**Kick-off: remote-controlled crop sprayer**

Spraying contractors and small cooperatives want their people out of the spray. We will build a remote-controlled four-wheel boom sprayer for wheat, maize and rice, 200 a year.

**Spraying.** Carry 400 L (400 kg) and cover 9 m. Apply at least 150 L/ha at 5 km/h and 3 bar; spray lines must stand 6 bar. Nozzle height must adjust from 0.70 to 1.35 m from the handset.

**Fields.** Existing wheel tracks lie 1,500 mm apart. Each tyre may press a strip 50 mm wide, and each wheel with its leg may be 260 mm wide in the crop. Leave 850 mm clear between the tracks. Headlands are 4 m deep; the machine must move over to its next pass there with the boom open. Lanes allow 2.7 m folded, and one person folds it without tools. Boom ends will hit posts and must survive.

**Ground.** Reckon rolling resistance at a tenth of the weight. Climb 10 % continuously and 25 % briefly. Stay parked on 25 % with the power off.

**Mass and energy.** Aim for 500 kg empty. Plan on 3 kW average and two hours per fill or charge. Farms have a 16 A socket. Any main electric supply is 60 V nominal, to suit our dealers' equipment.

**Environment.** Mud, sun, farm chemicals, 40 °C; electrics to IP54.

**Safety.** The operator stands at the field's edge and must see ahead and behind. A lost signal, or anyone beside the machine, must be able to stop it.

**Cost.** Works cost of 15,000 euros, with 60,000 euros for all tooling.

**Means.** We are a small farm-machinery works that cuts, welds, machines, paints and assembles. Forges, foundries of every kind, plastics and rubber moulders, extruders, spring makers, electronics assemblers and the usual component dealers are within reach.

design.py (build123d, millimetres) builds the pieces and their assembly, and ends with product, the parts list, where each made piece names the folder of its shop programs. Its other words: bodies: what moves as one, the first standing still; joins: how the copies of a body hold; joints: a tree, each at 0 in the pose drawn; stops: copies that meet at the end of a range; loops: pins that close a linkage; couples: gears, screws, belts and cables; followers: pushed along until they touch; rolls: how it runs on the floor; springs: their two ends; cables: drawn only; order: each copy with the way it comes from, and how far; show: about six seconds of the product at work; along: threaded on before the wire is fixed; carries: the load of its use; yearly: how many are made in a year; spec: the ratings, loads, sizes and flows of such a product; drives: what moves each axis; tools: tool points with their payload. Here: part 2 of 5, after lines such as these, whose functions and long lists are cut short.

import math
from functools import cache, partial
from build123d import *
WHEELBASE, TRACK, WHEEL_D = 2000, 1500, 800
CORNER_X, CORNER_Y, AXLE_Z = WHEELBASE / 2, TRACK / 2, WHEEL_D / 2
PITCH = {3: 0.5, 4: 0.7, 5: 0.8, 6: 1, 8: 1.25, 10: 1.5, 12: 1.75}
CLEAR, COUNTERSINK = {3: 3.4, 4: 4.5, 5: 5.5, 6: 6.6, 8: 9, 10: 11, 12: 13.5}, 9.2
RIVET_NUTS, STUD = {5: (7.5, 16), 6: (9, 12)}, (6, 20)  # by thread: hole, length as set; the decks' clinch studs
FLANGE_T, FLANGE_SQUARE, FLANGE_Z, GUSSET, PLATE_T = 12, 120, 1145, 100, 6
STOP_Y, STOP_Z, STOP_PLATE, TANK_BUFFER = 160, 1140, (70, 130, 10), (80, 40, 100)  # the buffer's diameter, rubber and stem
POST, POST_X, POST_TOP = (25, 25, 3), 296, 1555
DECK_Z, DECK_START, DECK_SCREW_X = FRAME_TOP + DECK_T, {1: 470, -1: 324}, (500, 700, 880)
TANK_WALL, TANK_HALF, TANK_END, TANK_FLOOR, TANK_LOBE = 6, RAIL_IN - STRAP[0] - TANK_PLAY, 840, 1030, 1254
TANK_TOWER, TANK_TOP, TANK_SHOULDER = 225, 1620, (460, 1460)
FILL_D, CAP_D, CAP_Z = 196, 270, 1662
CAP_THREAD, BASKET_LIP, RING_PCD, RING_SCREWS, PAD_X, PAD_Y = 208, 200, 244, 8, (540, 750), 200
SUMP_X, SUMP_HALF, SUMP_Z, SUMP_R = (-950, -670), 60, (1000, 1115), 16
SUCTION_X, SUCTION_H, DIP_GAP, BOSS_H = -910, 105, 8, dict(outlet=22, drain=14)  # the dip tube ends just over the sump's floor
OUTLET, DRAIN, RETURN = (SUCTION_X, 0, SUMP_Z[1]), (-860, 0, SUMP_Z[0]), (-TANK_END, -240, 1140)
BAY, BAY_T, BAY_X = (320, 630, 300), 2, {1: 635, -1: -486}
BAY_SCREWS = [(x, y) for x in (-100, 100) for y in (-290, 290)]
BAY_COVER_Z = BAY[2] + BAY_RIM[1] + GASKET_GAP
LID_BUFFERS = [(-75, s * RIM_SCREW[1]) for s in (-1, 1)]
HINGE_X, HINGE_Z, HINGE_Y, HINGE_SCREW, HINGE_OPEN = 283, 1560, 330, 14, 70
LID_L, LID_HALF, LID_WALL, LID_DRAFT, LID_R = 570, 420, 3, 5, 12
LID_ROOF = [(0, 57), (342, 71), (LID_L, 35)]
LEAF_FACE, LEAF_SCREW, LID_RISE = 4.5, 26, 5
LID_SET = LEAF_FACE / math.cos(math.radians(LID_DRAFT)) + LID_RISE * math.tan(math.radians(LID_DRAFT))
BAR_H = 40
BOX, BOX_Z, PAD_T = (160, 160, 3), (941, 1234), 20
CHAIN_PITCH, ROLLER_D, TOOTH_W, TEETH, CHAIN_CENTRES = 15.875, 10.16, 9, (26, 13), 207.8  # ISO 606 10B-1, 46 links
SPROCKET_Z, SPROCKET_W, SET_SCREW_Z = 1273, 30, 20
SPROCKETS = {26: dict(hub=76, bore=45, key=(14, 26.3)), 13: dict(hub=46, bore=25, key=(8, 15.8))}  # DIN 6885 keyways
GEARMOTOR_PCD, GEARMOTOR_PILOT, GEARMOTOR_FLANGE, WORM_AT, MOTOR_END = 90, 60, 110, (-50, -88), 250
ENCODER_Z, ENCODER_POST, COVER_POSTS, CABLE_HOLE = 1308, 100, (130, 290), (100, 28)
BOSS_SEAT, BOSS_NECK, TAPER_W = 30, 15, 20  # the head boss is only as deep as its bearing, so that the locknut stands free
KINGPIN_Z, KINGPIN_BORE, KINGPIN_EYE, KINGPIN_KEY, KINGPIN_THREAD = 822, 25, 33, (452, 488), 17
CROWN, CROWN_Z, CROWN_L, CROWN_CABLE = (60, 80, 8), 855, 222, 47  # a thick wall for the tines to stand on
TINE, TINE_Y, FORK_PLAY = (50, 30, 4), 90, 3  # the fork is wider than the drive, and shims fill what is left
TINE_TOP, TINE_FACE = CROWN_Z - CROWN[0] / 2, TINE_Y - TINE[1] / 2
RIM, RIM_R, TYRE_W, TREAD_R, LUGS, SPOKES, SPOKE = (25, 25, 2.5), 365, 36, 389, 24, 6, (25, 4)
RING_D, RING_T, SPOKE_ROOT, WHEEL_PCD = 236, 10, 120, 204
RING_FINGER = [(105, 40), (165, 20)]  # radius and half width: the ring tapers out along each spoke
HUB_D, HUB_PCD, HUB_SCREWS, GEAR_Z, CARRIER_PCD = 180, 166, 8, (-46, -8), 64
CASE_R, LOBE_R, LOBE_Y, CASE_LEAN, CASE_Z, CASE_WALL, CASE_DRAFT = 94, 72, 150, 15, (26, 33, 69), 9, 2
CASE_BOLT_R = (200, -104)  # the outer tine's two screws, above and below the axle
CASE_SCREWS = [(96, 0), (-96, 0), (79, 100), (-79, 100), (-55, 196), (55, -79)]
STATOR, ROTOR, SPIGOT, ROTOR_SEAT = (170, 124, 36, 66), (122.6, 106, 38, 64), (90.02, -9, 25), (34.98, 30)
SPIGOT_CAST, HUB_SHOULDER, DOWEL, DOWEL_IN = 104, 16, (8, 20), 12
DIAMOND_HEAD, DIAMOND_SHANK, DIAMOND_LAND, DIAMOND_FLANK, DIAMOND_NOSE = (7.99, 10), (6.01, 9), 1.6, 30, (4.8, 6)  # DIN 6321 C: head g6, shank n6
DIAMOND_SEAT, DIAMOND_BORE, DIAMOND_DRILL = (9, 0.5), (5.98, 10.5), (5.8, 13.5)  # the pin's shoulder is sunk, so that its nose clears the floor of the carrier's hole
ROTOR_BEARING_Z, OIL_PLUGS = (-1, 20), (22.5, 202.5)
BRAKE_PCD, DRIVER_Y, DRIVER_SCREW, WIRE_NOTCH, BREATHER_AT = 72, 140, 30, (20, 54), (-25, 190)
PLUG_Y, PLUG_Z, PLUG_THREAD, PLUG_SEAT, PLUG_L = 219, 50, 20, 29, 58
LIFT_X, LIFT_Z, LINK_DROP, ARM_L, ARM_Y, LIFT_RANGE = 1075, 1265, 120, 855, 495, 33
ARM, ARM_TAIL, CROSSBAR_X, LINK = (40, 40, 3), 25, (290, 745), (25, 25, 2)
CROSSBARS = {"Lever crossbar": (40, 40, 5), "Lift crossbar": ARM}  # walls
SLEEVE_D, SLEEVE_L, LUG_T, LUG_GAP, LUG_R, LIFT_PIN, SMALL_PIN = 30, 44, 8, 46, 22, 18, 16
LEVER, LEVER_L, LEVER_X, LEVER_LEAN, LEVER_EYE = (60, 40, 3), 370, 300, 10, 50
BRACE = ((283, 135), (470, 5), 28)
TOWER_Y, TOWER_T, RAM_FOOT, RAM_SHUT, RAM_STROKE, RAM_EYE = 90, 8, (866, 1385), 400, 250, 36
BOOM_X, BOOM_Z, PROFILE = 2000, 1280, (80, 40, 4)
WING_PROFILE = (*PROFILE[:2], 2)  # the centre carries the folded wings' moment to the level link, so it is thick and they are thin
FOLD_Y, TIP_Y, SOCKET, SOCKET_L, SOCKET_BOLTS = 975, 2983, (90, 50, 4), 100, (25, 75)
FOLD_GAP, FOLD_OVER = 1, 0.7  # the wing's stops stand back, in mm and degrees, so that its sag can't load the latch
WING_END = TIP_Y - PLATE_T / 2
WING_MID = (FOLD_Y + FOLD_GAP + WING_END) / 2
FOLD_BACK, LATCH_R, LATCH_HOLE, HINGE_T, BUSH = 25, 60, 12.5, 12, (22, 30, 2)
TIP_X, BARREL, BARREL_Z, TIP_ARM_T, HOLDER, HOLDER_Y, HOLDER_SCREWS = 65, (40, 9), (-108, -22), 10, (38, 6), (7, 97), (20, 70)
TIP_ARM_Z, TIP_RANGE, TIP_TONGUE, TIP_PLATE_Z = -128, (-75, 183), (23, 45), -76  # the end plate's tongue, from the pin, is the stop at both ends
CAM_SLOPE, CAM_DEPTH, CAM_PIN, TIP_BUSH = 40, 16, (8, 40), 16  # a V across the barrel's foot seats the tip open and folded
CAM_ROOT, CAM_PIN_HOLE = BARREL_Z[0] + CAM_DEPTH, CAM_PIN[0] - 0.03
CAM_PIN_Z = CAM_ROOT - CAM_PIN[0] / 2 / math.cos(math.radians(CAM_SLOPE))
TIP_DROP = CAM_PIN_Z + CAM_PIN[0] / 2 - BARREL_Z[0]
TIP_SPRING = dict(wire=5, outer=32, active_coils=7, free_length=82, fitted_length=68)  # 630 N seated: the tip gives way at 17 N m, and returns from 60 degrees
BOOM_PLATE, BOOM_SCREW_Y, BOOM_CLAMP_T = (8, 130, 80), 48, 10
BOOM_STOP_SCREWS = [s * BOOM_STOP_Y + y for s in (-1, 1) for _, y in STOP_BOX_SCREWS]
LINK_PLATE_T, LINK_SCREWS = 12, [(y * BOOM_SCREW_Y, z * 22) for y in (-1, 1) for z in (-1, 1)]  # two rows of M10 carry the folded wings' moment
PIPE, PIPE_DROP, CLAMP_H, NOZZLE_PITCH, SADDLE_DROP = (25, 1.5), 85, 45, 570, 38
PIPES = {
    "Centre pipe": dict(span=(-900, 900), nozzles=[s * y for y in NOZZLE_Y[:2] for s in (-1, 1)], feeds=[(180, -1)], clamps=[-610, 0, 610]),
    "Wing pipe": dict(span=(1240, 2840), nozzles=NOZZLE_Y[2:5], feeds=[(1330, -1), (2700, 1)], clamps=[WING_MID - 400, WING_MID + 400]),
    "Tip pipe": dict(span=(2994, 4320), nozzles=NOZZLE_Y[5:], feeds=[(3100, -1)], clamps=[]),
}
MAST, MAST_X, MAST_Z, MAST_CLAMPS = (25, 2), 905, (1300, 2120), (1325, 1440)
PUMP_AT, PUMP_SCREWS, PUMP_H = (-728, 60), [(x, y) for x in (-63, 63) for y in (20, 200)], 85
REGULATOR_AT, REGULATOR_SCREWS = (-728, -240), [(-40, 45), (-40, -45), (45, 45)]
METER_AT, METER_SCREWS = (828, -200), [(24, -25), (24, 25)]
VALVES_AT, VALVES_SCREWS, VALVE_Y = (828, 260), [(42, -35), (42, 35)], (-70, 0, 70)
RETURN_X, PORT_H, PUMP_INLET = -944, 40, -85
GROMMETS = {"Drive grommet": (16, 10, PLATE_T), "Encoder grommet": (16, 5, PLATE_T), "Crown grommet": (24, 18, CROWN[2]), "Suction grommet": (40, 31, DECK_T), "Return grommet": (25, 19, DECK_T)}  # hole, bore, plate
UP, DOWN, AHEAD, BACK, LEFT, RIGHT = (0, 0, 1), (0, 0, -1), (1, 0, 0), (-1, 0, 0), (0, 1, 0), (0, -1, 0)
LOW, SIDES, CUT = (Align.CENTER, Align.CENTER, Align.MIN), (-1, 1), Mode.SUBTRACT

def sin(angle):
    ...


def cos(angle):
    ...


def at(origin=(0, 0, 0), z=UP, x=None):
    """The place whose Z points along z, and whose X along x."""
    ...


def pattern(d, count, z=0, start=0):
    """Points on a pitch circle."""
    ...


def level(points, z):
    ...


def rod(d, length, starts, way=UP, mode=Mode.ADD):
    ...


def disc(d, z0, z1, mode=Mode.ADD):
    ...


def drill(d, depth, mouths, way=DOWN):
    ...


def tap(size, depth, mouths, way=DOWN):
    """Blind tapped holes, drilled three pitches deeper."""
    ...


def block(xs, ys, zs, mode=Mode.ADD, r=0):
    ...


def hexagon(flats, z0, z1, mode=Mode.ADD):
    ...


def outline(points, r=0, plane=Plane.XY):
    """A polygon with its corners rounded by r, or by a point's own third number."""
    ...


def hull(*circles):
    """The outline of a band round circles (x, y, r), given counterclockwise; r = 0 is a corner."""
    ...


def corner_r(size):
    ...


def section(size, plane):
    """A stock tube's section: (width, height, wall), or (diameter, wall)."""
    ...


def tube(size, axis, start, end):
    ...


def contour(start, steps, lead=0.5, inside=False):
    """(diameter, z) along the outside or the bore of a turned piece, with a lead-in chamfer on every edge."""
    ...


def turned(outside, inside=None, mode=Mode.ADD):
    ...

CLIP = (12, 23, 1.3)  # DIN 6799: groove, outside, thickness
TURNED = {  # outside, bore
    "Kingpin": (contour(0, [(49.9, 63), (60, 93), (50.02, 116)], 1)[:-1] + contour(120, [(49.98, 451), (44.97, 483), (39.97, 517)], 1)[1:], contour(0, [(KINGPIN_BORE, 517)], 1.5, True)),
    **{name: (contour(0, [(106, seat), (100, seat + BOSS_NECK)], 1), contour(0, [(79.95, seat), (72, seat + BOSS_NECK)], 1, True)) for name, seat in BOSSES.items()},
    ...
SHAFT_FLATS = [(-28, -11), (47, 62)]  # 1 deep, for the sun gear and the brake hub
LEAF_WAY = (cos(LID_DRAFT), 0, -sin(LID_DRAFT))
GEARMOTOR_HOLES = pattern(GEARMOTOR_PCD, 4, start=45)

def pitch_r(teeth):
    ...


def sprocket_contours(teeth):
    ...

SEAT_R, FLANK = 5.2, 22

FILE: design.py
@cache
def make_sprocket(teeth):
    size, (width, reach) = SPROCKETS[teeth], SPROCKETS[teeth]["key"]
    mouth = (SEAT_R + 8 * sin(FLANK)) / cos(FLANK)
    gap = hull((0, 0, SEAT_R), (8, -mouth, 0), (8, mouth, 0))
    with BuildPart() as p:
        turned(*sprocket_contours(teeth))
        with BuildSketch():
            with PolarLocations(pitch_r(teeth), teeth):
                add(gap)
        extrude(amount=TOOTH_W, mode=CUT)
        block((0, reach), (-width / 2, width / 2), (0, SPROCKET_W), CUT)
        drill(8, size["hub"] / 2, [(0, size["hub"] / 2, SET_SCREW_Z)], RIGHT)
    return p.part


@cache
def make_crown():
    with BuildPart() as p:
        tube(CROWN, "Y", -CROWN_L / 2, CROWN_L / 2)
        drill(50.2, CROWN[0], [(0, 0, CROWN[0] / 2)])
        drill(GROMMETS["Crown grommet"][0], CROWN[2], [(0, CROWN_CABLE, -CROWN[0] / 2)], UP)
    return p.part


TINE_BOLTS = {"Outer tine": CASE_BOLT_R, "Inner tine": (0,)}


@cache
def make_tine(name):
    bolts = TINE_BOLTS[name]
    with BuildPart() as p:
        tube(TINE, "Z", min(bolts) - 26, TINE_TOP - AXLE_Z)
        drill(12.5, TINE[2], [(0, -TINE[1] / 2, z) for z in bolts], LEFT)
        drill(20, TINE[2], [(0, TINE[1] / 2, z) for z in bolts], RIGHT)  # for the screw heads
    return p.part


# ---------------------------------------------------------------- wheel and drive
@cache
def make_rim():
    with BuildPart() as p:
        revolve(section(RIM, Plane.XZ.shift_origin((RIM_R, 0, 0))), Axis.Z)
    return p.part


SPOKE_L = math.sqrt((RIM_R - RIM[0] / 2) ** 2 - (SPOKE[0] / 2) ** 2) - SPOKE_ROOT


@cache
def make_spoke():
    with BuildPart() as p:
        tube(SPOKE, "Z", 0, SPOKE_L)
    return p.part


@cache
def make_wheel_ring():
    finger = outline([(r, -half) for r, half in RING_FINGER] + RING_FINGER[::-1])
    with BuildPart() as p:
        with BuildSketch():
            Circle(RING_D / 2)
            with PolarLocations(0, SPOKES):
                add(finger)
        extrude(amount=RING_T)
        disc(HUB_D + 0.6, 0, RING_T, CUT)
        with BuildSketch():
            with PolarLocations(SPOKE_ROOT, SPOKES):
                Rectangle(RING_D / 2, SPOKE[0] + 0.2, align=(Align.MIN, Align.CENTER))
        extrude(amount=RING_T, mode=CUT)
        drill(CLEAR[10], RING_T, pattern(WHEEL_PCD, SPOKES, RING_T, 180 / SPOKES))
    return p.part


@cache
def tyre_body():
    """The rubber with the rim's room still filled."""
    half, lug = TYRE_W / 2, WHEEL_D / 2
    with BuildPart() as p:
        revolve(outline([(RIM_R - 4, 0), (RIM_R - 3, -half, 3), (TREAD_R - 1, 1 - half, 7), (TREAD_R, 0), (TREAD_R - 1, half - 1, 7), (RIM_R - 3, half, 3)], plane=Plane.XZ), Axis.Z)
        with BuildSketch() as lugs:
            with PolarLocations(0, LUGS):
                add(outline([(RIM_R + 8, -34), (lug, -10, 8), (lug, 10, 8), (RIM_R + 8, 34)]))
        extrude(lugs.sketch, half - 3, both=True)
    return p.part


@cache
def make_tyre():
    rubber = tyre_body()
    with BuildPart() as p:
        add(rubber)
        with BuildSketch(Plane.XZ.shift_origin((RIM_R, 0, 0))):
            RectangleRounded(RIM[0], RIM[1], corner_r(RIM))
        revolve(axis=Axis.Z, mode=CUT)
    return p.part


CASE_BOLTS = [(r * sin(CASE_LEAN), r * cos(CASE_LEAN)) for r in CASE_BOLT_R]
CASE_BOSSES = [(*place, 15) for place in CASE_BOLTS] + [(*place, 9) for place in CASE_SCREWS]
CARRIER_HOLES, CARRIER_PIN_HOLES, STATOR_SEAT = pattern(CARRIER_PCD, 6), pattern(CARRIER_PCD, 3, start=30), STATOR[0] + 0.1  # the stator is bonded in
DOWEL_AT, DIAMOND_AT = level(CARRIER_PIN_HOLES[:2], SPIGOT[1])  # two pins, in line along X, locate the carrier; its third hole stays empty


def boss_foot(x, y):
    """Where a boss starts; the one under the axle starts clear of the case's rounded edge."""
    return CASE_Z[0] + (6 if (x, y) == CASE_BOLTS[1] else 3)


def case_plan(less=0):
    return hull((0, 0, CASE_R - less), (0, LOBE_Y, LOBE_R - less))


@cache
def case_casting(stock=0):
    """The drive case as cast, with stock on the rim and the spigot."""
    back, floor, rim = CASE_Z
    top, lean = rim + stock, sin(CASE_DRAFT) / cos(CASE_DRAFT)

    def taper(plan, z, r, mode=Mode.ADD):
        """Draws a plan down from the rim to z with draft, and rounds its edge there."""
        with BuildPart() as piece:
            loft([Plane.XY.offset(h) * plan((rim - h) * lean) for h in (z, top)], ruled=True)
            fillet(piece.faces().sort_by(Axis.Z)[0].edges(), r)
        add(piece.part, mode=mode)

    def round_plan(x, y, r):
        return lambda less: Pos(x, y) * Face(Wire.make_circle(r - less))

    def lobe_plan(less):
        inner = LOBE_R - CASE_WALL - less
        return outline([(-inner, CASE_R + 6 + less, 12), (inner, CASE_R + 6 + less, 12), (inner, LOBE_Y + inner, inner - 0.5), (-inner, LOBE_Y + inner, inner - 0.5)])

    with BuildPart() as p:
        taper(case_plan, back, 5)
        taper(lobe_plan, floor, 4, CUT)
        for x, y, r in CASE_BOSSES:
            taper(round_plan(x, y, r), boss_foot(x, y), 3)
        taper(round_plan(0, 0, STATOR[0] / 2 - 2), floor, 2.5, CUT)
        r = SPIGOT_CAST / 2
        revolve(outline([(0, SPIGOT[1] - stock), (r, SPIGOT[1] - stock), (r + 1.5, back, 3), (r + 6, back), (r + 6, back + 1), (0, back + 1)], plane=Plane.XZ), Axis.Z)
    return p.part


@cache
def make_drive_case():
    casting, (back, floor, rim), (seat_d, end, shoulder) = case_casting(), CASE_Z, SPIGOT
    with BuildPart() as p:
        add(casting)
        disc(SPIGOT_CAST + 16, end, shoulder, CUT)
        turned(contour(end, [(seat_d, shoulder)])[:-2] + [(seat_d, shoulder)])
        turned([(STATOR_SEAT, STATOR[2]), (STATOR_SEAT, rim - 0.5), (STATOR_SEAT + 1, rim)], mode=CUT)
        turned([(ROTOR_SEAT[0] + 1, end), (ROTOR_SEAT[0], end + 0.5), ROTOR_SEAT], mode=CUT)
        disc(29, end, floor, CUT)
        block((-WIRE_NOTCH[0] / 2, WIRE_NOTCH[0] / 2), (CASE_R - 20, CASE_R + 15), (WIRE_NOTCH[1], rim), CUT)
        tap(10, 18, level(CARRIER_HOLES, end), UP)
        drill(DOWEL[0], DOWEL_IN + 1, [DOWEL_AT], UP)
        drill(DOWEL[0] - 0.2, DOWEL_IN + 4, [DOWEL_AT], UP)
        for size in (DIAMOND_SEAT, DIAMOND_BORE, DIAMOND_DRILL):
            drill(*size, [DIAMOND_AT], UP)
        tap(12, 23, level(CASE_BOLTS, rim))
        tap(6, 16, level(CASE_SCREWS, rim))
        drill(6 - PITCH[6], rim - back, level(CASE_SCREWS, rim))  # these hold the case while its spigot is machined
        drill(CLEAR[4], floor - back, level(DRIVER_HOLES, floor))
        drill(PLUG_SEAT, 10, [(0, PLUG_Y, PLUG_Z)], LEFT)
        drill(PLUG_THREAD, 14, [(0, PLUG_Y, PLUG_Z)], RIGHT)  # M20 x 1.5 for the cable's socket
    return p.part


BRAKE_HOLES, RELEASE_HOLES = pattern(BRAKE_PCD, 3, start=90 - CASE_LEAN), pattern(BRAKE_PCD, 2, start=-CASE_LEAN)  # the brake is released from either side of the tine
DRIVER_HOLES = [(s * DRIVER_SCREW, DRIVER_Y, 0) for s in SIDES]


@cache
def make_drive_cover():
    with BuildPart() as p:
        extrude(case_plan(), PLATE_T)
        for x, y, r in CASE_BOSSES:
            rod(2 * r + 2, PLATE_T, [(x, y, 0)])
        drill(12.5, PLATE_T, level(CASE_BOLTS, PLATE_T))
        drill(CLEAR[6], PLATE_T, level(CASE_SCREWS, PLATE_T))
        drill(6, PLATE_T, level(RELEASE_HOLES, PLATE_T))
        drill(12, PLATE_T, level([BREATHER_AT], PLATE_T))  # M12 x 1.5
        with Locations(*level(BRAKE_HOLES, PLATE_T)):
            CounterSinkHole(CLEAR[4] / 2, COUNTERSINK / 2, PLATE_T, 90)
    return p.part


@cache
def make_rotor_shaft():
    with BuildPart() as p:
        turned(*TURNED["Rotor shaft"])
        for flat in SHAFT_FLATS:
            block((5, 7), (-7, 7), flat, CUT)
    return p.part


@cache
def make_hub_flange():
    with BuildPart() as p:
        turned(*TURNED["Hub flange"])
        drill(10, 20, pattern(WHEEL_PCD, SPOKES, RING_T / 2, 180 / SPOKES), UP)
        tap(6, 18, pattern(HUB_PCD, HUB_SCREWS, GEAR_Z[1]), UP)
    return p.part


@cache
def make_hub_cap():
    with BuildPart() as p:
        turned(*TURNED["Hub cap"])
        drill(CLEAR[6], 12, pattern(HUB_PCD, HUB_SCREWS, GEAR_Z[0]))
    return p.part


@cache
def make_stub_axle():
    with BuildPart() as p:
        turned(*TURNED["Stub axle"])
        tap(12, 16, [(0, 0, -TINE_FACE)], UP)
    return p.part


# ---------------------------------------------------------------- lift
@cache
def make_lift_arm():
    with BuildPart() as p:
        tube(ARM, "X", -ARM_TAIL, ARM_L + ARM_TAIL)
        drill(SLEEVE_D + 0.2, ARM[0], [(x, ARM[0] / 2, 0) for x in (0, ARM_L)], RIGHT)
    return p.part


CROSSBAR_END = ARM_Y - ARM[0] / 2
SPINE = CROSSBAR_X[0] + ARM[0] / 2, CROSSBAR_X[1] - ARM[0] / 2


@cache
def make_crossbar(name):
    with BuildPart() as p:
        tube(CROSSBARS[name], "Y", -CROSSBAR_END, CROSSBAR_END)
        drill(6, CROSSBARS[name][2], [(0, s * (CROSSBAR_END - 40), -ARM[0] / 2) for s in SIDES], UP)  # vents
    return p.part


@cache
def make_lift_spine():
    with BuildPart() as p:
        tube(ARM, "X", 0, SPINE[1] - SPINE[0])
        drill(6, ARM[2], [((SPINE[1] - SPINE[0]) / 2, 0, -ARM[0] / 2)], UP)  # vent
    return p.part


@cache
def make_lift_lever():
    with BuildPart() as p:
        tube(LEVER, "Z", -20, LEVER_L)
        split(bisect_by=Plane((0, 0, 0), z_dir=(sin(LEVER_LEAN), 0, cos(LEVER_LEAN))))
        drill(8, LEVER[2], [(-LEVER[0] / 2, 0, 16)], AHEAD)  # drain
    return p.part


@cache
def make_lever_ear():
    half = LEVER[0] / 2 - 6
    with BuildPart() as p:
        extrude(hull((-half, -LEVER_EYE - 70, 0), (half, -LEVER_EYE - 70, 0), (0, 0, half)), PLATE_T)
        drill(SMALL_PIN + 0.2, PLATE_T, [(0, 0, PLATE_T)])
    return p.part


@cache
def make_lever_brace():
    top, foot, width = BRACE
    with BuildPart() as p:
        with BuildSketch():
            SlotCenterToCenter(math.dist(top, foot), width)
        extrude(amount=PLATE_T / 2, both=True)
    return p.part


LINK_GAP = 9


@cache
def make_level_link():
    with BuildPart() as p:
        tube(LINK, "X", LINK_GAP + 1, ARM_L - LINK_GAP - 1)
        drill(SLEEVE_D, LINK[0], [(x, LINK[0] / 2, 0) for x in (0, ARM_L)], RIGHT)
        drill(5, LINK[2], [(ARM_L / 2, 0, -LINK[0] / 2)], UP)  # vent
    return p.part


# ---------------------------------------------------------------- boom
BOOM_BACK = BOOM_X - PROFILE[1] / 2
BOOM_EARS = {"Arm ear": (LIFT_Z - BOOM_Z, BOOM_PLATE[0], 12), "Link ear": (LIFT_Z - LINK_DROP - BOOM_Z, LINK_PLATE_T, 20)}  # the eye's height, its plate's thickness, its width at the top
PLATE_Y, ARM_SCREWS = (-ARM_Y, 0, ARM_Y), [(s * BOOM_SCREW_Y, 0) for s in SIDES]
SPACER, CLAMP_SPACER = (12, 1.5), (16, 2.5)
SOCKET_SPACERS = {"Centre spacer": PROFILE[2], "Socket spacer": WING_PROFILE[2]}  # the wall that each stands on
SLEEVES = {"Boom spacer": PROFILE[1] - PROFILE[2] + 0.5, "Clamp spacer": PROFILE[1] - PROFILE[2],
           **{name: SOCKET[1] - SOCKET[2] - wall + 0.5 for name, wall in SOCKET_SPACERS.items()}}


def spacer_holes(size, places, front=SPACER[0] + 0.2, back=CLEAR[8]):
    """At each (y, z) a spacer passes the front wall, and its screw the back wall."""
    drill(front, size[2], [(size[1] / 2, *place) for place in places], BACK)
    drill(back, size[2], [(-size[1] / 2, *place) for place in places], AHEAD)


def profile(size, start, end, clamps, screws=()):
    """A length of boom profile, drilled for its sockets and its pipe clamps."""
    high, wide, wall = size
    tube(size, "Y", start + 2, end - 2)
    spacer_holes(size, [(y, 0) for bolt in SOCKET_BOLTS for y in (start + bolt, end - bolt)] + list(screws))
    drill(CLEAR[6], wall, [(0, y, -high / 2) for y in clamps], UP)
    drill(12, wall, [(0, y, high / 2) for y in clamps])  # for the clamps' screws


@cache
def make_boom_centre():
    with BuildPart() as p:
        profile(PROFILE, -FOLD_Y, FOLD_Y, PIPES["Centre pipe"]["clamps"], [(s * ARM_Y + y, z) for s in SIDES for y, z in ARM_SCREWS])
        spacer_holes(PROFILE, LINK_SCREWS, CLAMP_SPACER[0] + 0.2, CLEAR[10])
        drill(RIVET_NUTS[5][0], PROFILE[2], [(PROFILE[1] / 2, y, 0) for y in BOOM_STOP_SCREWS], BACK)
    return p.part


@cache
def make_boom_wing():
    with BuildPart() as p:
        profile(WING_PROFILE, FOLD_Y + FOLD_GAP - WING_MID, WING_END - WING_MID, [y - WING_MID for y in PIPES["Wing pipe"]["clamps"]])
    return p.part


@cache
def make_boom_spacer(name):
    with BuildPart() as p:
        tube(CLAMP_SPACER if name == "Clamp spacer" else SPACER, "Z", 0, SLEEVES[name])
    return p.part


@cache
def make_boom_plate(name):
    """A tapped plate behind the profile, or the clamp before it that takes the level link's torque."""
    t, hole, screws = {"Boom plate": (BOOM_PLATE[0], 8, ARM_SCREWS), "Link plate": (LINK_PLATE_T, 10, LINK_SCREWS), "Boom clamp": (BOOM_CLAMP_T, CLEAR[10], LINK_SCREWS)}[name]
    _, wide, high = BOOM_PLATE
    with BuildPart() as p:
        block((-wide / 2, wide / 2), (-high / 2, high / 2), (0, t), r=6)
        drill(hole, t, level(screws, t))
    return p.part


@cache
def make_boom_ear(name):
    z, plate, top = BOOM_EARS[name]
    eye, half = (LIFT_X + ARM_L - BOOM_BACK + plate, z), BOOM_PLATE[2] / 2 - 6
    with BuildPart() as p:
        extrude(hull((0, -half, 0), (0, half, 0), (-top, half, 0), (*eye, LUG_R)), LUG_T)
        drill(LIFT_PIN + 0.2, LUG_T, [(*eye, LUG_T)])
    return p.part


@cache
def make_hinge_socket():
    with BuildPart() as p:
        tube(SOCKET, "Y", -SOCKET_L / 2, SOCKET_L / 2)
        spacer_holes(SOCKET, [(y - SOCKET_L / 2, 0) for y in SOCKET_BOLTS], SPACER[0] + 1)
    return p.part


@cache
def make_hinge_ear():
    front = FOLD_BACK + SOCKET[1] - 10
    with BuildPart() as p:
        extrude(outline([(front, -88), (front, -4), (22, -4, 2), (22, 22, 20), (-LATCH_R - 22, 22, 20), (-LATCH_R - 22, -20, 20), (FOLD_BACK, -88)], 6), HINGE_T)
        drill(SMALL_PIN + 0.1, HINGE_T, [(0, 0, HINGE_T)])
        drill(20, HINGE_T, [(-LATCH_R, 0, HINGE_T)])  # M20 x 1.5 for the index plunger
    return p.part


@cache
def make_wing_knuckle():
    face, stop, out = FOLD_BACK, FOLD_GAP - FOLD_BACK, LATCH_R + 18  # the edge at stop meets the fixed socket just past the folded latch
    with BuildPart() as p:
        extrude(outline([(face, 2), (face, out), (-18, out, 10), (-out, 24, 10), (-out, stop, 3), (-6, stop, 10), (15, -15, 10)]), HINGE_T)
        drill(BUSH[0], HINGE_T, [(0, 0, HINGE_T)])
        drill(LATCH_HOLE, HINGE_T, [(-LATCH_R, 0, HINGE_T), (0, LATCH_R, HINGE_T)])  # latched open, latched folded
    return p.part


HOLDER_Z = TIP_ARM_Z + TIP_ARM_T + HOLDER[0] / 2
TIP_PIPE_Z = HOLDER_Z - (HOLDER[0] - 2 * HOLDER[1] - PIPE[0]) / 2


@cache
def make_wing_end_plate():
    back, front, top = -SOCKET[1] / 2 - 5, TIP_X - BARREL[0] / 2, SOCKET[0] / 2 + 5
    (near, far), foot = (TIP_X - r for r in TIP_TONGUE), TIP_ARM_Z - round(TIP_DROP)
    with BuildPart() as p:
        extrude(outline([(back, TIP_PLATE_Z, 6), (far, TIP_PLATE_Z, 2), (far, foot, 3), (near, foot, 3), (near, TIP_PLATE_Z - 3), (front, TIP_PLATE_Z), (front, top, 6), (back, top, 6)]), PLATE_T)
    return p.part


@cache
def make_tip_barrel():
    half = BARREL[0] / 2 + 5
    flank = CAM_DEPTH - half * sin(CAM_SLOPE) / cos(CAM_SLOPE)
    with BuildPart() as p:
        tube(BARREL, "Z", 0, BARREL_Z[1] - BARREL_Z[0])
        extrude(outline([(-half, flank), (half, flank), (0, CAM_DEPTH)], plane=Plane.YZ), half, both=True, mode=CUT)
    return p.part


@cache
def make_tip_arm():
    """Its two edges by the pin meet the end plate's tongue at the ends of the swing."""
    edge, back, (near, far), out = PLATE_T / 2, -TIP_X - 22, TIP_TONGUE, HOLDER_Y[1] - 4
    folded = [(x * cos(TIP_RANGE[1]) + edge * sin(TIP_RANGE[1]), x * sin(TIP_RANGE[1]) - edge * cos(TIP_RANGE[1])) for x in (0, 5 - far)]
    with BuildPart() as p:
        with BuildSketch() as way:
            Circle(far + 2)
            with Locations(Rot(0, 0, TIP_RANGE[0]) * Pos(0, edge)):
                Rectangle(4 * far, 2 * far, align=(Align.CENTER, Align.MAX), mode=Mode.INTERSECT)
        extrude(outline([(*folded[0], 0), folded[1], (far - 5, 40, 20), (-near, out, 20), (back, out), (back, HOLDER_Y[0]), (-near, HOLDER_Y[0], 0)], 4), TIP_ARM_T)
        extrude(way.sketch, TIP_ARM_T, mode=CUT)
        disc(2 * near - 8, 0, TIP_ARM_T)
        disc(SMALL_PIN + 0.1, 0, TIP_ARM_T, CUT)
    return p.part


@cache
def make_tip_pin():
    with BuildPart() as p:
        turned(*TURNED["Tip pin"])
        drill(CAM_PIN_HOLE, SMALL_PIN, [(SMALL_PIN / 2, 0, CAM_PIN_Z - TIP_ARM_Z)], BACK)
    return p.part


@cache
def make_tip_spring():
    with BuildPart() as p:
        tube((TIP_SPRING["outer"], TIP_SPRING["wire"]), "Z", 0, TIP_SPRING["fitted_length"])
    return p.part


@cache
def make_tip_washer():
    """The spring's seat; the nut draws it down to the pin's shoulder."""
    with BuildPart() as p:
        disc(TIP_SPRING["outer"] + 4, 0, PLATE_T)
        disc(12.5, 0, PLATE_T, CUT)
    return p.part


@cache
def make_tip_holder():
    with BuildPart() as p:
        tube(HOLDER, "Y", 0, HOLDER_Y[1] - HOLDER_Y[0])
        drill(6, HOLDER[0] / 2, [(0, y, HOLDER[0] / 2) for y in HOLDER_SCREWS])
    return p.part


@cache
def make_pipe(name):
    pipe = PIPES[name]
    start, end = pipe["span"]
    with BuildPart() as p:
        tube(PIPE, "Y", 0, end - start)
        drill(7, PIPE[0] / 2, [(0, y - start, -PIPE[0] / 2) for y in pipe["nozzles"]], UP)
        drill(10, PIPE[0] / 2, [(0, y - start, -PIPE[0] / 2) for y, _ in pipe["feeds"]], UP)
    return p.part


# ---------------------------------------------------------------- bought: standard parts
HEADS = {  # diameter, height, key
    "ISO4762": {3: (5.5, 3, 2.5), 4: (7, 4, 3), 6: (10, 6, 5), 8: (13, 8, 6), 10: (16, 10, 8), 12: (18, 12, 10)},
    "ISO7380": {5: (9.5, 2.75, 3), 6: (10.5, 3.3, 4), 8: (14, 4.4, 5), 10: (17.5, 5.5, 6)},
    "ISO10642": {4: (8.96, 2.48, 2.5)},
    "ISO4026": {4: (4, 4, 2), 6: (6, 6, 3), 8: (8, 8, 4)},
}
BOLT_HEADS, THIN_NUTS = {6: (10, 4), 8: (13, 5.3)}, {6: (10, 3), 12: (18, 6)}  # ISO 4017 and ISO 4035: flats, height
NUTS = {5: (8, 4.7, 6.2), 6: (10, 5.2, 7), 8: (13, 6.8, 9.2), 12: (18, 10.8, 14.4)}  # ISO 7040: flats, hexagon, height
WASHERS = {5: (5.3, 10, 1), 6: (6.4, 12, 1.6), 8: (8.4, 16, 1.6)}  # ISO 7089: bore, outside, thickness
BEARINGS = {  # bore, outside, width, raceway
    "Rotor bearing": (17, 35, 10, 22.8),
    "Hub bearing": (90, 125, 18, 105),
    "Stub bearing": (35, 62, 14, 46),
}
SEALS = {"Kingpin seal": (60, 80, 8), "Hub seal": (100, 125, 7), "Stub seal": (45, 62, 7), "Rotor seal": (17, 35, 7)}


@cache
def make_screw(standard, size, length):
    d, high, key = HEADS[standard][size]
    r, tip = size / 2, min(0.6, 0.12 * size)
    head, top = {
        "ISO4762": ([(r, 0), (d / 2, 0), (d / 2, 0.9 * high), (0.44 * d, high)], high),
        "ISO7380": ([(r, 0), (d / 2, 0), (d / 2, 0.15 * high), (0.45 * d, 0.4 * high), (0.35 * d, 0.75 * high), (0.6 * key, high)], high),
        "ISO10642": ([(r, -high), (d / 2, 0)], 0),
        "ISO4026": ([(r, 0)], 0),
    }[standard]
    with BuildPart() as p:
        revolve(outline([(0, -length), (r - tip, -length), (r, tip - length), *head, (0, top)], plane=Plane.XZ), Axis.Z)
        hexagon(key, top - (0.55 if standard != "ISO4026" else 0.39) * high, top, CUT)
    return p.part


@cache
def make_bolt(size, length):
    flats, high = BOLT_HEADS[size]
    with BuildPart() as p:
        turned([(size - 1.2, -length), (size, 0.6 - length), (size, 0)])
        hexagon(flats, 0, high)
    return p.part


@cache
def make_pin(d, length, ends):
    """A stud or a dowel, with a chamfer of these lengths at its foot and its tip."""
    with BuildPart() as p:
        turned([(d - 2 * ends[0], 0)] * bool(ends[0]) + [(d, ends[0]), (d, length - ends[1]), (d - 2 * ends[1], length)])
    return p.part


@cache
def make_diamond_pin():
    """Its shoulder lies on z = 0 with the head below; the two lands bear along Y, and leave the hole free along X."""
    (d, head), (shank_d, shank), (nose_d, nose) = DIAMOND_HEAD, DIAMOND_SHANK, DIAMOND_NOSE
    slope = sin(DIAMOND_FLANK) / cos(DIAMOND_FLANK)
    half = (DIAMOND_LAND + slope * math.sqrt(d**2 - DIAMOND_LAND**2)) / 2
    with BuildPart() as p:
        turned([(nose_d, -head), (d, nose - head), (d, 0), (shank_d, 0), (shank_d, shank - 0.6), (shank_d - 1.2, shank)])
        with BuildSketch() as relief:
            Circle(d)
            Polygon((half, 0), (0, half / slope), (-half, 0), (0, -half / slope), align=None, mode=CUT)
        extrude(relief.sketch, -head, mode=CUT)
    return p.part


@cache
def make_thin_nut(size):
    flats, high = THIN_NUTS[size]
    with BuildPart() as p:
        hexagon(flats, 0, high)
        disc(size, 0, high, CUT)
    return p.part


@cache
def make_rivet_nut(size):
    """Flush with the wall's face; the collar that setting raises behind the wall is left out."""
    hole, length = RIVET_NUTS[size]
    with BuildPart() as p:
        turned([(hole - 1, -length), (hole, 1 - length), (hole, 0)], [(size, -length), (size, 9 - length), (size + 0.8, 9 - length), (size + 0.8, 0)])
    return p.part


@cache
def make_nut(size):
    flats, high, top = NUTS[size]
    with BuildPart() as p:
        hexagon(flats, 0, high)
        disc(0.9 * flats, high, top)
        disc(size, 0, top, CUT)
    return p.part


@cache
def make_ring(bore, outside, width, lead=0):
    with BuildPart() as p:
        turned(contour(0, [(outside, width)], lead), contour(0, [(bore, width)], lead, True))
    return p.part


def make_bearing(name, ring):
    bore, outside, width, race = BEARINGS[name]
    return make_ring(bore, race, width, 0.3) if ring == "inner" else make_ring(race + 0.2, outside, width, 0.3)


@cache
def make_taper_bearing(ring):
    with BuildPart() as p:
        if ring == "inner":
            turned([(65, 0), (65, 2), (74, 2), (74, 4.5), (66, TAPER_W - 1), (62, TAPER_W - 1), (62, TAPER_W)], contour(0, [(50, TAPER_W)], 1, True))
        else:
            turned(contour(4.5, [(80, TAPER_W)], 1), [(74.2, 4.5), (66.2, TAPER_W - 1), (66.2, TAPER_W)])
    return p.part


@cache
def make_seal(name):
    bore, outside, width = SEALS[name]
    with BuildPart() as p:
        turned(contour(0, [(outside, width)]), [(bore + 2, 0), (bore, 1), (bore, width - 2), (bore + 3, width)])
    return p.part


@cache
def make_clip():
    groove, outside, thickness = CLIP
    with BuildPart() as p:
        disc(outside, 0, thickness)
        disc(groove, 0, thickness, CUT)
        block((0, outside), (-0.43 * groove, 0.43 * groove), (0, thickness), CUT)
    return p.part


@cache
def make_locknut():
    with BuildPart() as p:
        turned([(62, 0), (70, 3), (70, 11)], [(50, 0), (50, 11)])
        with PolarLocations(35, 4):
            Box(5, 6, 11, align=LOW, mode=CUT)
    return p.part


@cache
def make_key():
    with BuildPart() as p:
        width = SPROCKETS[TEETH[0]]["key"][0]
        Box(KINGPIN_KEY[1] - KINGPIN_KEY[0] - width, width, 9, align=LOW)
    return p.part


@cache
def make_spacer(size, flats, length, stud):
    with BuildPart() as p:
        hexagon(flats, 0, length)
        disc(size, -stud, 0)
        disc(size, length - 2.5 * size, length, CUT)
    return p.part


@cache
def make_tube_plug(size):
    w, h, wall = size
    with BuildPart() as p:
        block((-w / 2, w / 2), (-h / 2, h / 2), (0, 3), r=corner_r(size))
        block((wall - w / 2, w / 2 - wall), (wall - h / 2, h / 2 - wall), (-10, 0), r=corner_r(size) - wall)
        block((wall + 2 - w / 2, w / 2 - wall - 2), (wall + 2 - h / 2, h / 2 - wall - 2), (-10, 0), CUT)
    return p.part

@cache
def make_grommet(hole, bore, plate):
    lip, barb_d = hole + 4, hole + 1.5
    with BuildPart() as p:
        turned([(hole - 1, -2), (barb_d, -0.5), (barb_d, 0), (hole, 0), (hole, plate), (lip, plate), (lip, plate + 2)], [(bore, -2), (bore, plate + 2)])
    return p.part


@cache
def make_mast_grommet():
    with BuildPart() as p:
        turned(contour(-10, [(MAST[0] - 2 * MAST[1] + 0.5, 0), (MAST[0], 3)]), [(5, -10), (5, 3)])
    return p.part


@cache
def make_gland():
    with BuildPart() as p:
        turned([(16, -8), (16, 0), (15.2, 0), (15.2, 5.5), (21.2, 5.5), (21.2, 19), (15.2, 25)], [(10, -8), (10, 25)])
        hexagon(19, 0, 3.5)
        disc(10, 0, 3.5, CUT)
    return p.part


@cache
def make_connector(part):
    with BuildPart() as p:
        if part == "socket":
            disc(PLUG_THREAD, -8, 20)
            hexagon(24, 0, 4)
        else:
            turned([(26, 6), (26, 36), (21, 40), (21, PLUG_L - 4), (15, PLUG_L)], [(PLUG_THREAD, 6), (PLUG_THREAD, 20), (0, 20), (0, PLUG_L)])
    return p.part


@cache
def make_breather():
    with BuildPart() as p:
        disc(12, -PLATE_T, 0)
        hexagon(17, 0, 7)
    return p.part


@cache
def make_oil_plug():
    with BuildPart() as p:
        turned([(9, -8), (10, -7), (10, 0)])
        hexagon(5, -4, 0, CUT)
    return p.part


# ---------------------------------------------------------------- bought: drives
@cache
def make_stator():
    outside, bore, z0, z1 = STATOR
    with BuildPart() as p:
        turned(contour(z0, [(outside, z1 - 5), (outside - 12, z1)]), contour(z0, [(bore, z1 - 5), (bore + 6, z1)], 0.5, True))
    return p.part


@cache
def make_magnet_ring():
    outside, bore, z0, z1 = ROTOR
    with BuildPart() as p:
        turned(contour(z0, [(outside, z1)]), contour(z0, [(bore, z1)], 0.5, True))
    return p.part


def flatted_bore(z0, z1):
    """The bore that fits an end of the rotor shaft."""
    with BuildSketch(Plane.XY.offset(z0)) as plan:
        Circle(6)
        with Locations((5.02, 0)):
            Rectangle(4, 12, align=(Align.MIN, Align.CENTER), mode=CUT)
    extrude(plan.sketch, z1 - z0, mode=CUT)


@cache
def make_brake(part):
    top, (z0, z1) = CASE_Z[2], SHAFT_FLATS[1]
    with BuildPart() as p:
        if part == "disc":
            turned([(24, z0), (24, z0 + 3), (56, z0 + 3), (56, z0 + 8), (24, z0 + 8), (24, z1)])
            flatted_bore(z0, z1)
        else:
            turned([(84, z0 - 1), (84, top)], [(26, z0 - 1), (26, z0 + 2.8), (57, z0 + 2.8), (57, z0 + 8.2), (26, z0 + 8.2), (26, top)])
            drill(4, 9, level(BRAKE_HOLES, top))
            drill(CLEAR[6], 10, level(RELEASE_HOLES, top))  # two M4 jack screws go in here and draw the armature back, for towing
    return p.part


OIL_SEATS = [((HUB_D / 2 * cos(a), HUB_D / 2 * sin(a), sum(GEAR_Z) / 2), (cos(a), sin(a), 0)) for a in OIL_PLUGS]


@cache
def make_wheel_gearbox(part):
    """The sun is the eccentric, and the ring holds the pins; each of the carrier's screws runs in a post that passes through both cycloid discs."""
    (z0, z1), face = GEAR_Z, SPIGOT[1]
    with BuildPart() as p:
        if part == "ring":
            turned([(151.95, z0 - 2.5), (151.95, z0), (HUB_D, z0), (HUB_D, z1), (151.95, z1), (151.95, z1 + 2.5)], [(0, z0 - 2.5), (0, z0 + 0.5), (140, z0 + 0.5), (140, z1 + 2.5)])
            disc(24, z0, -30.5)  # the sun's thrust pad
            drill(CLEAR[6], z1 - z0, pattern(HUB_PCD, HUB_SCREWS, z1))
            drill(18, 3, level(CARRIER_HOLES, z0 + 0.5))
            for seat, way in OIL_SEATS:
                with Locations(at(seat, way, UP)):
                    Cylinder(5, 22, align=(Align.CENTER, Align.CENTER, Align.MAX), mode=CUT)
        elif part == "carrier":
            turned([(139, z0 + 1), (139, face)], [(30, z0 + 1), (30, face)])
            drill(CLEAR[10], 36, level(CARRIER_HOLES, face))
            drill(DOWEL[0] + 0.02, DOWEL[1] - DOWEL_IN + 2, level(CARRIER_PIN_HOLES, face))
            drill(17, 11, level(CARRIER_HOLES, z0 + 1), UP)
        else:
            turned([(29, -30), (29, face - 2), (22, face - 2), (22, face)])
            flatted_bore(SHAFT_FLATS[0][0] - 1, SHAFT_FLATS[0][1])
            disc(12, SHAFT_FLATS[0][1], face, CUT)
    return p.part


@cache
def make_wheel_driver():
    floor = CASE_Z[1]
    with BuildPart() as p:
        block((-38, 38), (DRIVER_Y - 28, DRIVER_Y + 28), (floor, floor + 24), r=5)
        block((-24, 24), (DRIVER_Y - 15, DRIVER_Y + 15), (floor + 24, floor + 34))  # keyed sockets
        drill(4, 12, level(DRIVER_HOLES, floor), UP)
    return p.part


@cache
def make_gearmotor(hand):
    x, z = WORM_AT
    with BuildPart() as p:
        disc(GEARMOTOR_PILOT, 0, 4)
        disc(GEARMOTOR_FLANGE, -14, 0)
        disc(80, -45, -14)
        block((-84, 60), (-60, 60), (-134, -45), r=14)
        block((x - 40, x + 40), (hand * 60, hand * 120), (z - 40, z + 40))
        rod(78, MOTOR_END - 134, [(x, hand * 120, z)], (0, hand, 0))
        rod(22, 14, [(x, hand * (MOTOR_END - 14), z)], (0, hand, 0))  # keyed socket
        rod(56, 25, [(x, -hand * 60, z)], (0, -hand, 0))
        rod(22, 70, [(x, -hand * 60, z)], (0, -hand, 0))
        disc(32.2, -110, 4, CUT)
        disc(60.2, -110, -70, CUT)
        drill(8, 14, GEARMOTOR_HOLES)
    return p.part


@cache
def make_gearmotor_shaft():
    seat, size = SPROCKET_Z - BOX_Z[1], SPROCKETS[TEETH[1]]
    with BuildPart() as p:
        turned(contour(-109.9, [(60, -70.1), (32, seat), (size["bore"] - 0.02, seat + SPROCKET_W)]))
        block((0, size["key"][1] - 0.3), (0.02 - size["key"][0] / 2, size["key"][0] / 2 - 0.02), (seat + 2, seat + SPROCKET_W - 2))
    return p.part


@cache
def make_chain():
    big, small = (pitch_r(z) for z in TEETH)
    driven = [Vector(big * cos(180 + k * 360 / TEETH[0]), big * sin(180 + k * 360 / TEETH[0])) for k in range(-7, 8)]
    driving = [Vector(CHAIN_CENTRES + small * cos(k * 360 / TEETH[1]), small * sin(k * 360 / TEETH[1])) for k in range(-3, 4)]
    runs = [a + (b - a) * k / 13 for a, b in ((driven[-1], driving[0]), (driving[-1], driven[0])) for k in range(1, 13)]
    with BuildPart() as p:
        for z in (-4, TOOTH_W + 0.3):
            with BuildSketch(Plane.XY.offset(z)):
                add(hull((0, 0, big + 7), (CHAIN_CENTRES, 0, small + 7)))
                add(hull((0, 0, big - 7), (CHAIN_CENTRES, 0, small - 7)), mode=CUT)
            extrude(amount=3.7)
        rod(ROLLER_D, TOOTH_W + 2, [v - Vector(0, 0, 1) for v in driven + driving + runs])
    return p.part


ENCODER_SCREW = (0, 27, 25.5)


@cache
def make_encoder(part):
    with BuildPart() as p:
        if part == "hub":
            turned([(48, 0), (48, 7), (60, 7), (60, 13), (48, 13), (48, 21), (54, 21), (54, 30)], [(40, 0), (40, 30)])
            drill(4, 8, [ENCODER_SCREW], RIGHT)
        else:
            disc(84, 2, 20)
            block((0, ENCODER_POST + 9), (-10, 10), (2, 4), r=3)
            disc(48.2, 2, 20, CUT)
            disc(60.2, 6.9, 13.1, CUT)
            drill(CLEAR[6], 2, [(ENCODER_POST, 0, 4)])
    return p.part


RAM_ROD, RAM_TUBE = 335, 345


@cache
def make_ram(part):
    """The lift actuator along Z; the body from its foot eye, the rod back from its own eye."""
    inner = RAM_SHUT - RAM_ROD
    with BuildPart() as p:
        rod(RAM_EYE, RAM_EYE, [(0, -RAM_EYE / 2, 0)], LEFT)
        if part == "rod":
            disc(28, -RAM_ROD, -8)
            disc(40, -RAM_ROD, 15 - RAM_ROD)
        else:
            block((-16, 16), (-RAM_EYE / 2, RAM_EYE / 2), (0, 26))
            block((-26, 82), (-26, 26), (26, 95), r=12)
            disc(50, 95, RAM_TUBE)
            rod(50, 120, [(55, 0, 95)])
            disc(40.2, inner, inner + 15 + RAM_STROKE, CUT)
            disc(28.2, inner, RAM_TUBE, CUT)
        drill(SMALL_PIN + 0.05, RAM_EYE, [(0, -RAM_EYE / 2, 0)], LEFT)
    return p.part


# ---------------------------------------------------------------- bought: fittings
PLUNGER_STROKE = 15


@cache
def make_plunger(part):
    tip = -HINGE_T - PLUNGER_STROKE
    with BuildPart() as p:
        if part == "pin":
            turned([(10, tip), (12, tip + 1), (12, 4), (15, 4), (15, 8), (12, 8), (12, 31), (20, 31), (20, 40), (33, 47), (33, 55), (26, 59)])
        else:
            disc(20, -HINGE_T, 21)
            hexagon(30, 0, 9)  # its lock nut
            hexagon(22, 21, 31)
            disc(12.1, -HINGE_T, 31, CUT)
            disc(15.2, 3, 8 + PLUNGER_STROKE, CUT)
    return p.part


@cache
def make_torque_hinge(part):
    """Its axis is Y; X points to the lid's free edge."""
    seat, z = POST_X - PLATE_T - HINGE_X, POST_TOP - BAR_H / 2 - HINGE_Z
    with BuildPart() as p:
        if part == "leaf":
            with Locations(Rot(0, LID_DRAFT, 0)):
                with Locations((LEAF_FACE - 1.5, 0, 7)):
                    Box(3, 50, 30, align=LOW)
                with Locations((LEAF_FACE - 1.5, 0, 0)):
                    Box(3, 19.6, 7, align=LOW)
            rod(12, 19.6, [(0, -9.8, 0)], LEFT)
            drill(6.1, 19.6, [(0, -9.8, 0)], LEFT)
            drill(CLEAR[5], 4, [(Rot(0, LID_DRAFT, 0) * Pos(LEAF_FACE, s * HINGE_SCREW, LEAF_SCREW)).position for s in SIDES], tuple(-v for v in LEAF_WAY))
        else:
            block((seat - 3, seat), (-25, 25), (z - 10, -7))
            for s in SIDES:
                block((seat - 4, seat), (s * 10, s * 25), (-7, -1))
                rod(12, 15, [(0, s * 10, 0)], (0, s, 0))
                with Locations(Rot(0, LID_DRAFT - HINGE_OPEN, 0) * Pos(LEAF_FACE - 5, s * 17.5, 0)):
                    Box(4, 15, 14, align=LOW)
            rod(6, 50, [(0, -25, 0)], LEFT)
            drill(CLEAR[5], 3, [(seat, s * HINGE_SCREW, z) for s in SIDES], BACK)
    return p.part


@cache
def make_lid_buffer():
    (x0, z0), (x1, z1) = LID_ROOF[:2]
    under = HINGE_Z + LID_RISE + z0 + (z1 - z0) * (BAY_X[1] + LID_BUFFERS[0][0] - HINGE_X - LID_SET) / (x1 - x0) - LID_WALL
    top = under - DECK_Z - BAY_COVER_Z - BAY_T
    with BuildPart() as p:
        turned([(5, -10), (5, 0), (20, 0), (20, top - 8), (10, top)])
    return p.part


@cache
def make_filler_cap():
    with BuildPart() as p:
        r = CAP_THREAD / 2
        revolve(outline([(0, -16), (r, -16), (r, 0), (CAP_D / 2 - 8, 0), (CAP_D / 2 - 8, -30), (CAP_D / 2, -30), (CAP_D / 2, 20, 12), (r, 20, 6), (84, -11, 8), (0, -11)], plane=Plane.XZ), Axis.Z)
        with PolarLocations(CAP_D / 2 + 2, 24):
            with Locations((0, 0, -30)):
                Cylinder(5, 36, align=LOW, mode=CUT)
    return p.part


@cache
def make_filler_ring():
    top = CAP_Z - TANK_TOP
    with BuildPart() as p:
        turned([(FILL_D - 1, -8), (FILL_D - 1, 0), (CAP_D - 8, 0), (CAP_D - 8, 6), (222, 6), (222, top)], [(184, -8), (184, top - 18), (CAP_THREAD, top - 18), (CAP_THREAD, top)])
        drill(CLEAR[5], 6, pattern(RING_PCD, RING_SCREWS, 6))
    return p.part


@cache
def make_tank_pad():
    with BuildPart() as p:
        turned([(33.6, -6), (40, 0)])
    return p.part


@cache
def make_tank_buffer(part):
    """Its face lies on z = 0."""
    d, rubber, stem = TANK_BUFFER
    with BuildPart() as p:
        if part == "rubber":
            turned(contour(0, [(d, rubber - 3)], 3))
        else:
            turned([(d - 6, rubber - 3), (d - 6, rubber), (12, rubber), (12, rubber + stem - 1), (10, rubber + stem)])
    return p.part


@cache
def make_filler_basket():
    with BuildPart() as p:
        turned([(156, -180), (183, 0), (BASKET_LIP, 0), (BASKET_LIP, 2)], [(0, -180), (0, -178), (152, -178), (179, 2)])
        drill(24, 2, pattern(115, 10, -178) + pattern(56, 5, -178))  # mesh windows
    return p.part


def barb(d, start, way, length=30):
    """A hose barb with the end of its hose on it."""
    rod(d, length, [start], way)
    drill(d - 6, length - 2, [Vector(start) + Vector(way) * length], tuple(-v for v in way))


@cache
def make_hose_clip(d):
    with BuildPart() as p:
        disc(d + 1.6, 0, 9)
        block((d / 2, d / 2 + 8), (-6, 6), (0, 9), r=2)
        rod(7, 18, [(d / 2 + 4.5, -7, 4.5)], LEFT)
        disc(d, 0, 9, CUT)
    return p.part


@cache
def make_tank_port(kind):
    with BuildPart() as p:
        if kind == "outlet":
            turned([(48, 0), (48, BOSS_H[kind])], [(25, 0), (25, 4), (33.25, 4), (33.25, BOSS_H[kind])])  # G1
        elif kind == "drain":
            turned([(36, 0), (36, BOSS_H[kind])], [(15, 0), (15, 2), (20.96, 2), (20.96, BOSS_H[kind])])  # G1/2
        else:
            turned([(40, 0), (40, 8), (18, 8), (18, 36)], [(12, 0), (12, 36)])
    return p.part


@cache
def make_suction_filter():
    """Stands on the tank's boss: dip tube, ball valve, strainer with its bowl to the right, barb."""
    mouth = SUMP_Z[0] + TANK_WALL + DIP_GAP - OUTLET[2] - BOSS_H["outlet"]
    with BuildPart() as p:
        disc(24.5, mouth, -16)
        disc(33.25, -16, 0)  # G1
        disc(52, 0, 78)
        rod(56, 68, [(0, 0, 50)], RIGHT)
        rod(16, 36, [(0, 0, 20)], LEFT)
        block((-32, 32), (36, 44), (10, 30))  # the valve's handle
        disc(30, 78, SUCTION_H)
        disc(21, mouth, SUCTION_H, CUT)
    return p.part


@cache
def make_drain_cock():
    """Drawn shut."""
    with BuildPart() as p:
        disc(20.96, -10, 0)  # G1/2
        hexagon(27, 0, 28)
        rod(10, 20, [(0, 0, 14)], BACK)
        block((-26, -20), (-22, 22), (8, 20))  # its handle
        disc(14, -10, 8, CUT)
        disc(14, 20, 28, CUT)
    return p.part


def foot(xs, ys, screws):
    block(xs, ys, (0, 7), r=6)
    drill(CLEAR[6], 7, level(screws, 7))


PUMP_GLAND = (0, 220, PUMP_H)


@cache
def make_pump():
    with BuildPart() as p:
        foot((-72, 72), (5, 215), PUMP_SCREWS)
        block((-35, 35), (10, 210), (7, 45))
        rod(108, 220, [(0, 0, PUMP_H)], LEFT)
        rod(130, 115, [(0, 0, PUMP_H)], RIGHT)
        barb(30, (PUMP_INLET + 30, OUTLET[1] - PUMP_AT[1], PUMP_H), BACK)
        barb(18, (0, -115, PUMP_H), RIGHT)
        drill(16, 10, [PUMP_GLAND], RIGHT)
    return p.part


REGULATOR_PORTS = dict(inlet=(0, 70, PUMP_H), back=(-70, 0, PUMP_H), out=(60, -120, 25))


@cache
def make_regulator():
    with BuildPart() as p:
        foot((-52, 56), (-60, 58), REGULATOR_SCREWS)
        block((-26, 30), (-135, 40), (7, 112), r=14)
        rod(44, 55, [(0, 5, 112)])
        rod(14, 30, [(30 - 14, -110, 100)])
        rod(100, 32, [(30, -92, 150)], RIGHT)
        for port, way, length in zip(REGULATOR_PORTS.values(), (LEFT, BACK, AHEAD), (35, 48, 40)):
            barb(18, Vector(port) - Vector(way) * length, way, length)
    return p.part


@cache
def make_flow_meter():
    with BuildPart() as p:
        foot((-16, 34), (-36, 36), METER_SCREWS)
        block((-14, 14), (-30, 30), (7, PORT_H + 34), r=5)
        rod(34, 90, [(0, -45, PORT_H)], LEFT)
        for s in SIDES:
            barb(18, (0, s * 45, PORT_H), (0, s, 0), 25)
    return p.part


@cache
def make_valve_bank():
    with BuildPart() as p:
        foot((-26, 52), (-100, 100), VALVES_SCREWS)
        block((-22, 22), (-105, 105), (7, PORT_H + 24), r=10)
        barb(18, (0, -105, PORT_H), RIGHT, 25)
        for y in VALVE_Y:
            rod(36, 30, [(0, y, PORT_H + 20)])
            block((-28, 32), (y - 27, y + 27), (PORT_H + 50, PORT_H + 120), r=8)
            rod(32, 24, [(20, y, PORT_H)], AHEAD)
            barb(14, (44, y, PORT_H), AHEAD, 26)
    return p.part


def eyelet(length, hole, drop):
    """A collar round the spray pipe (along Y), with a stem down from the pipe's hole."""
    rod(PIPE[0] + 12, length, [(0, -length / 2, 0)], LEFT)
    rod(22, drop, [(0, 0, 0)], DOWN)
    drill(PIPE[0], length, [(0, -length / 2, 0)], LEFT)
    drill(hole, drop - 5, [(0, 0, 0)])


NOZZLE_STEM, NOZZLE_TILT, NOZZLE_HEAD = 82, 35, 68


@cache
def make_nozzle():
    way, knee = (sin(NOZZLE_TILT), 0, -cos(NOZZLE_TILT)), Vector(0, 0, 10 - NOZZLE_STEM)
    with BuildPart() as p:
        eyelet(26, 7, NOZZLE_STEM)
        rod(30, 44, [knee - Vector(0, 22, 0)], LEFT)
        rod(24, 34, [(0, 0, -52)], BACK)
        rod(20, NOZZLE_HEAD, [knee], way)
        rod(32, 20, [knee + Vector(way) * (NOZZLE_HEAD - 26)], way)
        drill(7, NOZZLE_STEM - 8, [(0, 0, 0)])
        drill(6, NOZZLE_HEAD - 4, [knee], way)
        drill(1.5, NOZZLE_HEAD, [knee], way)
    return p.part


@cache
def make_feed_saddle():
    with BuildPart() as p:
        eyelet(26, 10, SADDLE_DROP + 10)
        rod(14, 45, [(0, 0, -SADDLE_DROP)], LEFT)
        drill(10, SADDLE_DROP + 5, [(0, 0, 0)])
        drill(9, 45, [(0, 0, -SADDLE_DROP)], LEFT)
    return p.part


@cache
def make_pipe_plug():
    with BuildPart() as p:
        turned(contour(-16, [(PIPE[0] - 2 * PIPE[1] + 0.6, 0), (PIPE[0], 4)]))
    return p.part


@cache
def make_pipe_clamp(foot_w=20, size=6):
    """Stands on z = 0; the pipe runs along Y."""
    with BuildPart() as p:
        rod(PIPE[0] + 9, 22, [(0, -11, CLAMP_H)], LEFT)
        block((-foot_w / 2, foot_w / 2), (-11, 11), (0, CLAMP_H), r=3)
        drill(PIPE[0], 22, [(0, -11, CLAMP_H)], LEFT)
        disc(size, 0, 14, CUT)
    return p.part


# ---------------------------------------------------------------- bought: electrics
BATTERY, JUNCTION = (290, 520, 215), (104, 176, 62)
CHARGE_PORT, CHARGE_DEPTH = ((60, 110), (-210, -160)), 32  # the port on the battery's top, and how far the socket reaches into the bay


@cache
def make_battery():
    x, y, z = BATTERY
    with BuildPart() as p:
        block((-x / 2, x / 2), (-y / 2, y / 2), (0, z), r=10)
        for s in SIDES:
            block((s * 88, s * 112), (-302, 302), (0, 5), r=8)
            block((-60, 60), (s * 90 - 7, s * 90 + 7), (z, z + 32))  # lifting handle
            block((-50, 50), (s * 90 - 7, s * 90 + 7), (z, z + 24), CUT)
        block(*CHARGE_PORT, (z, z + 22), r=6)
        drill(CLEAR[6], 5, level(BAY_SCREWS, 5))
        rod(18, 14, [(s * 30, 200, z) for s in SIDES])
    return p.part
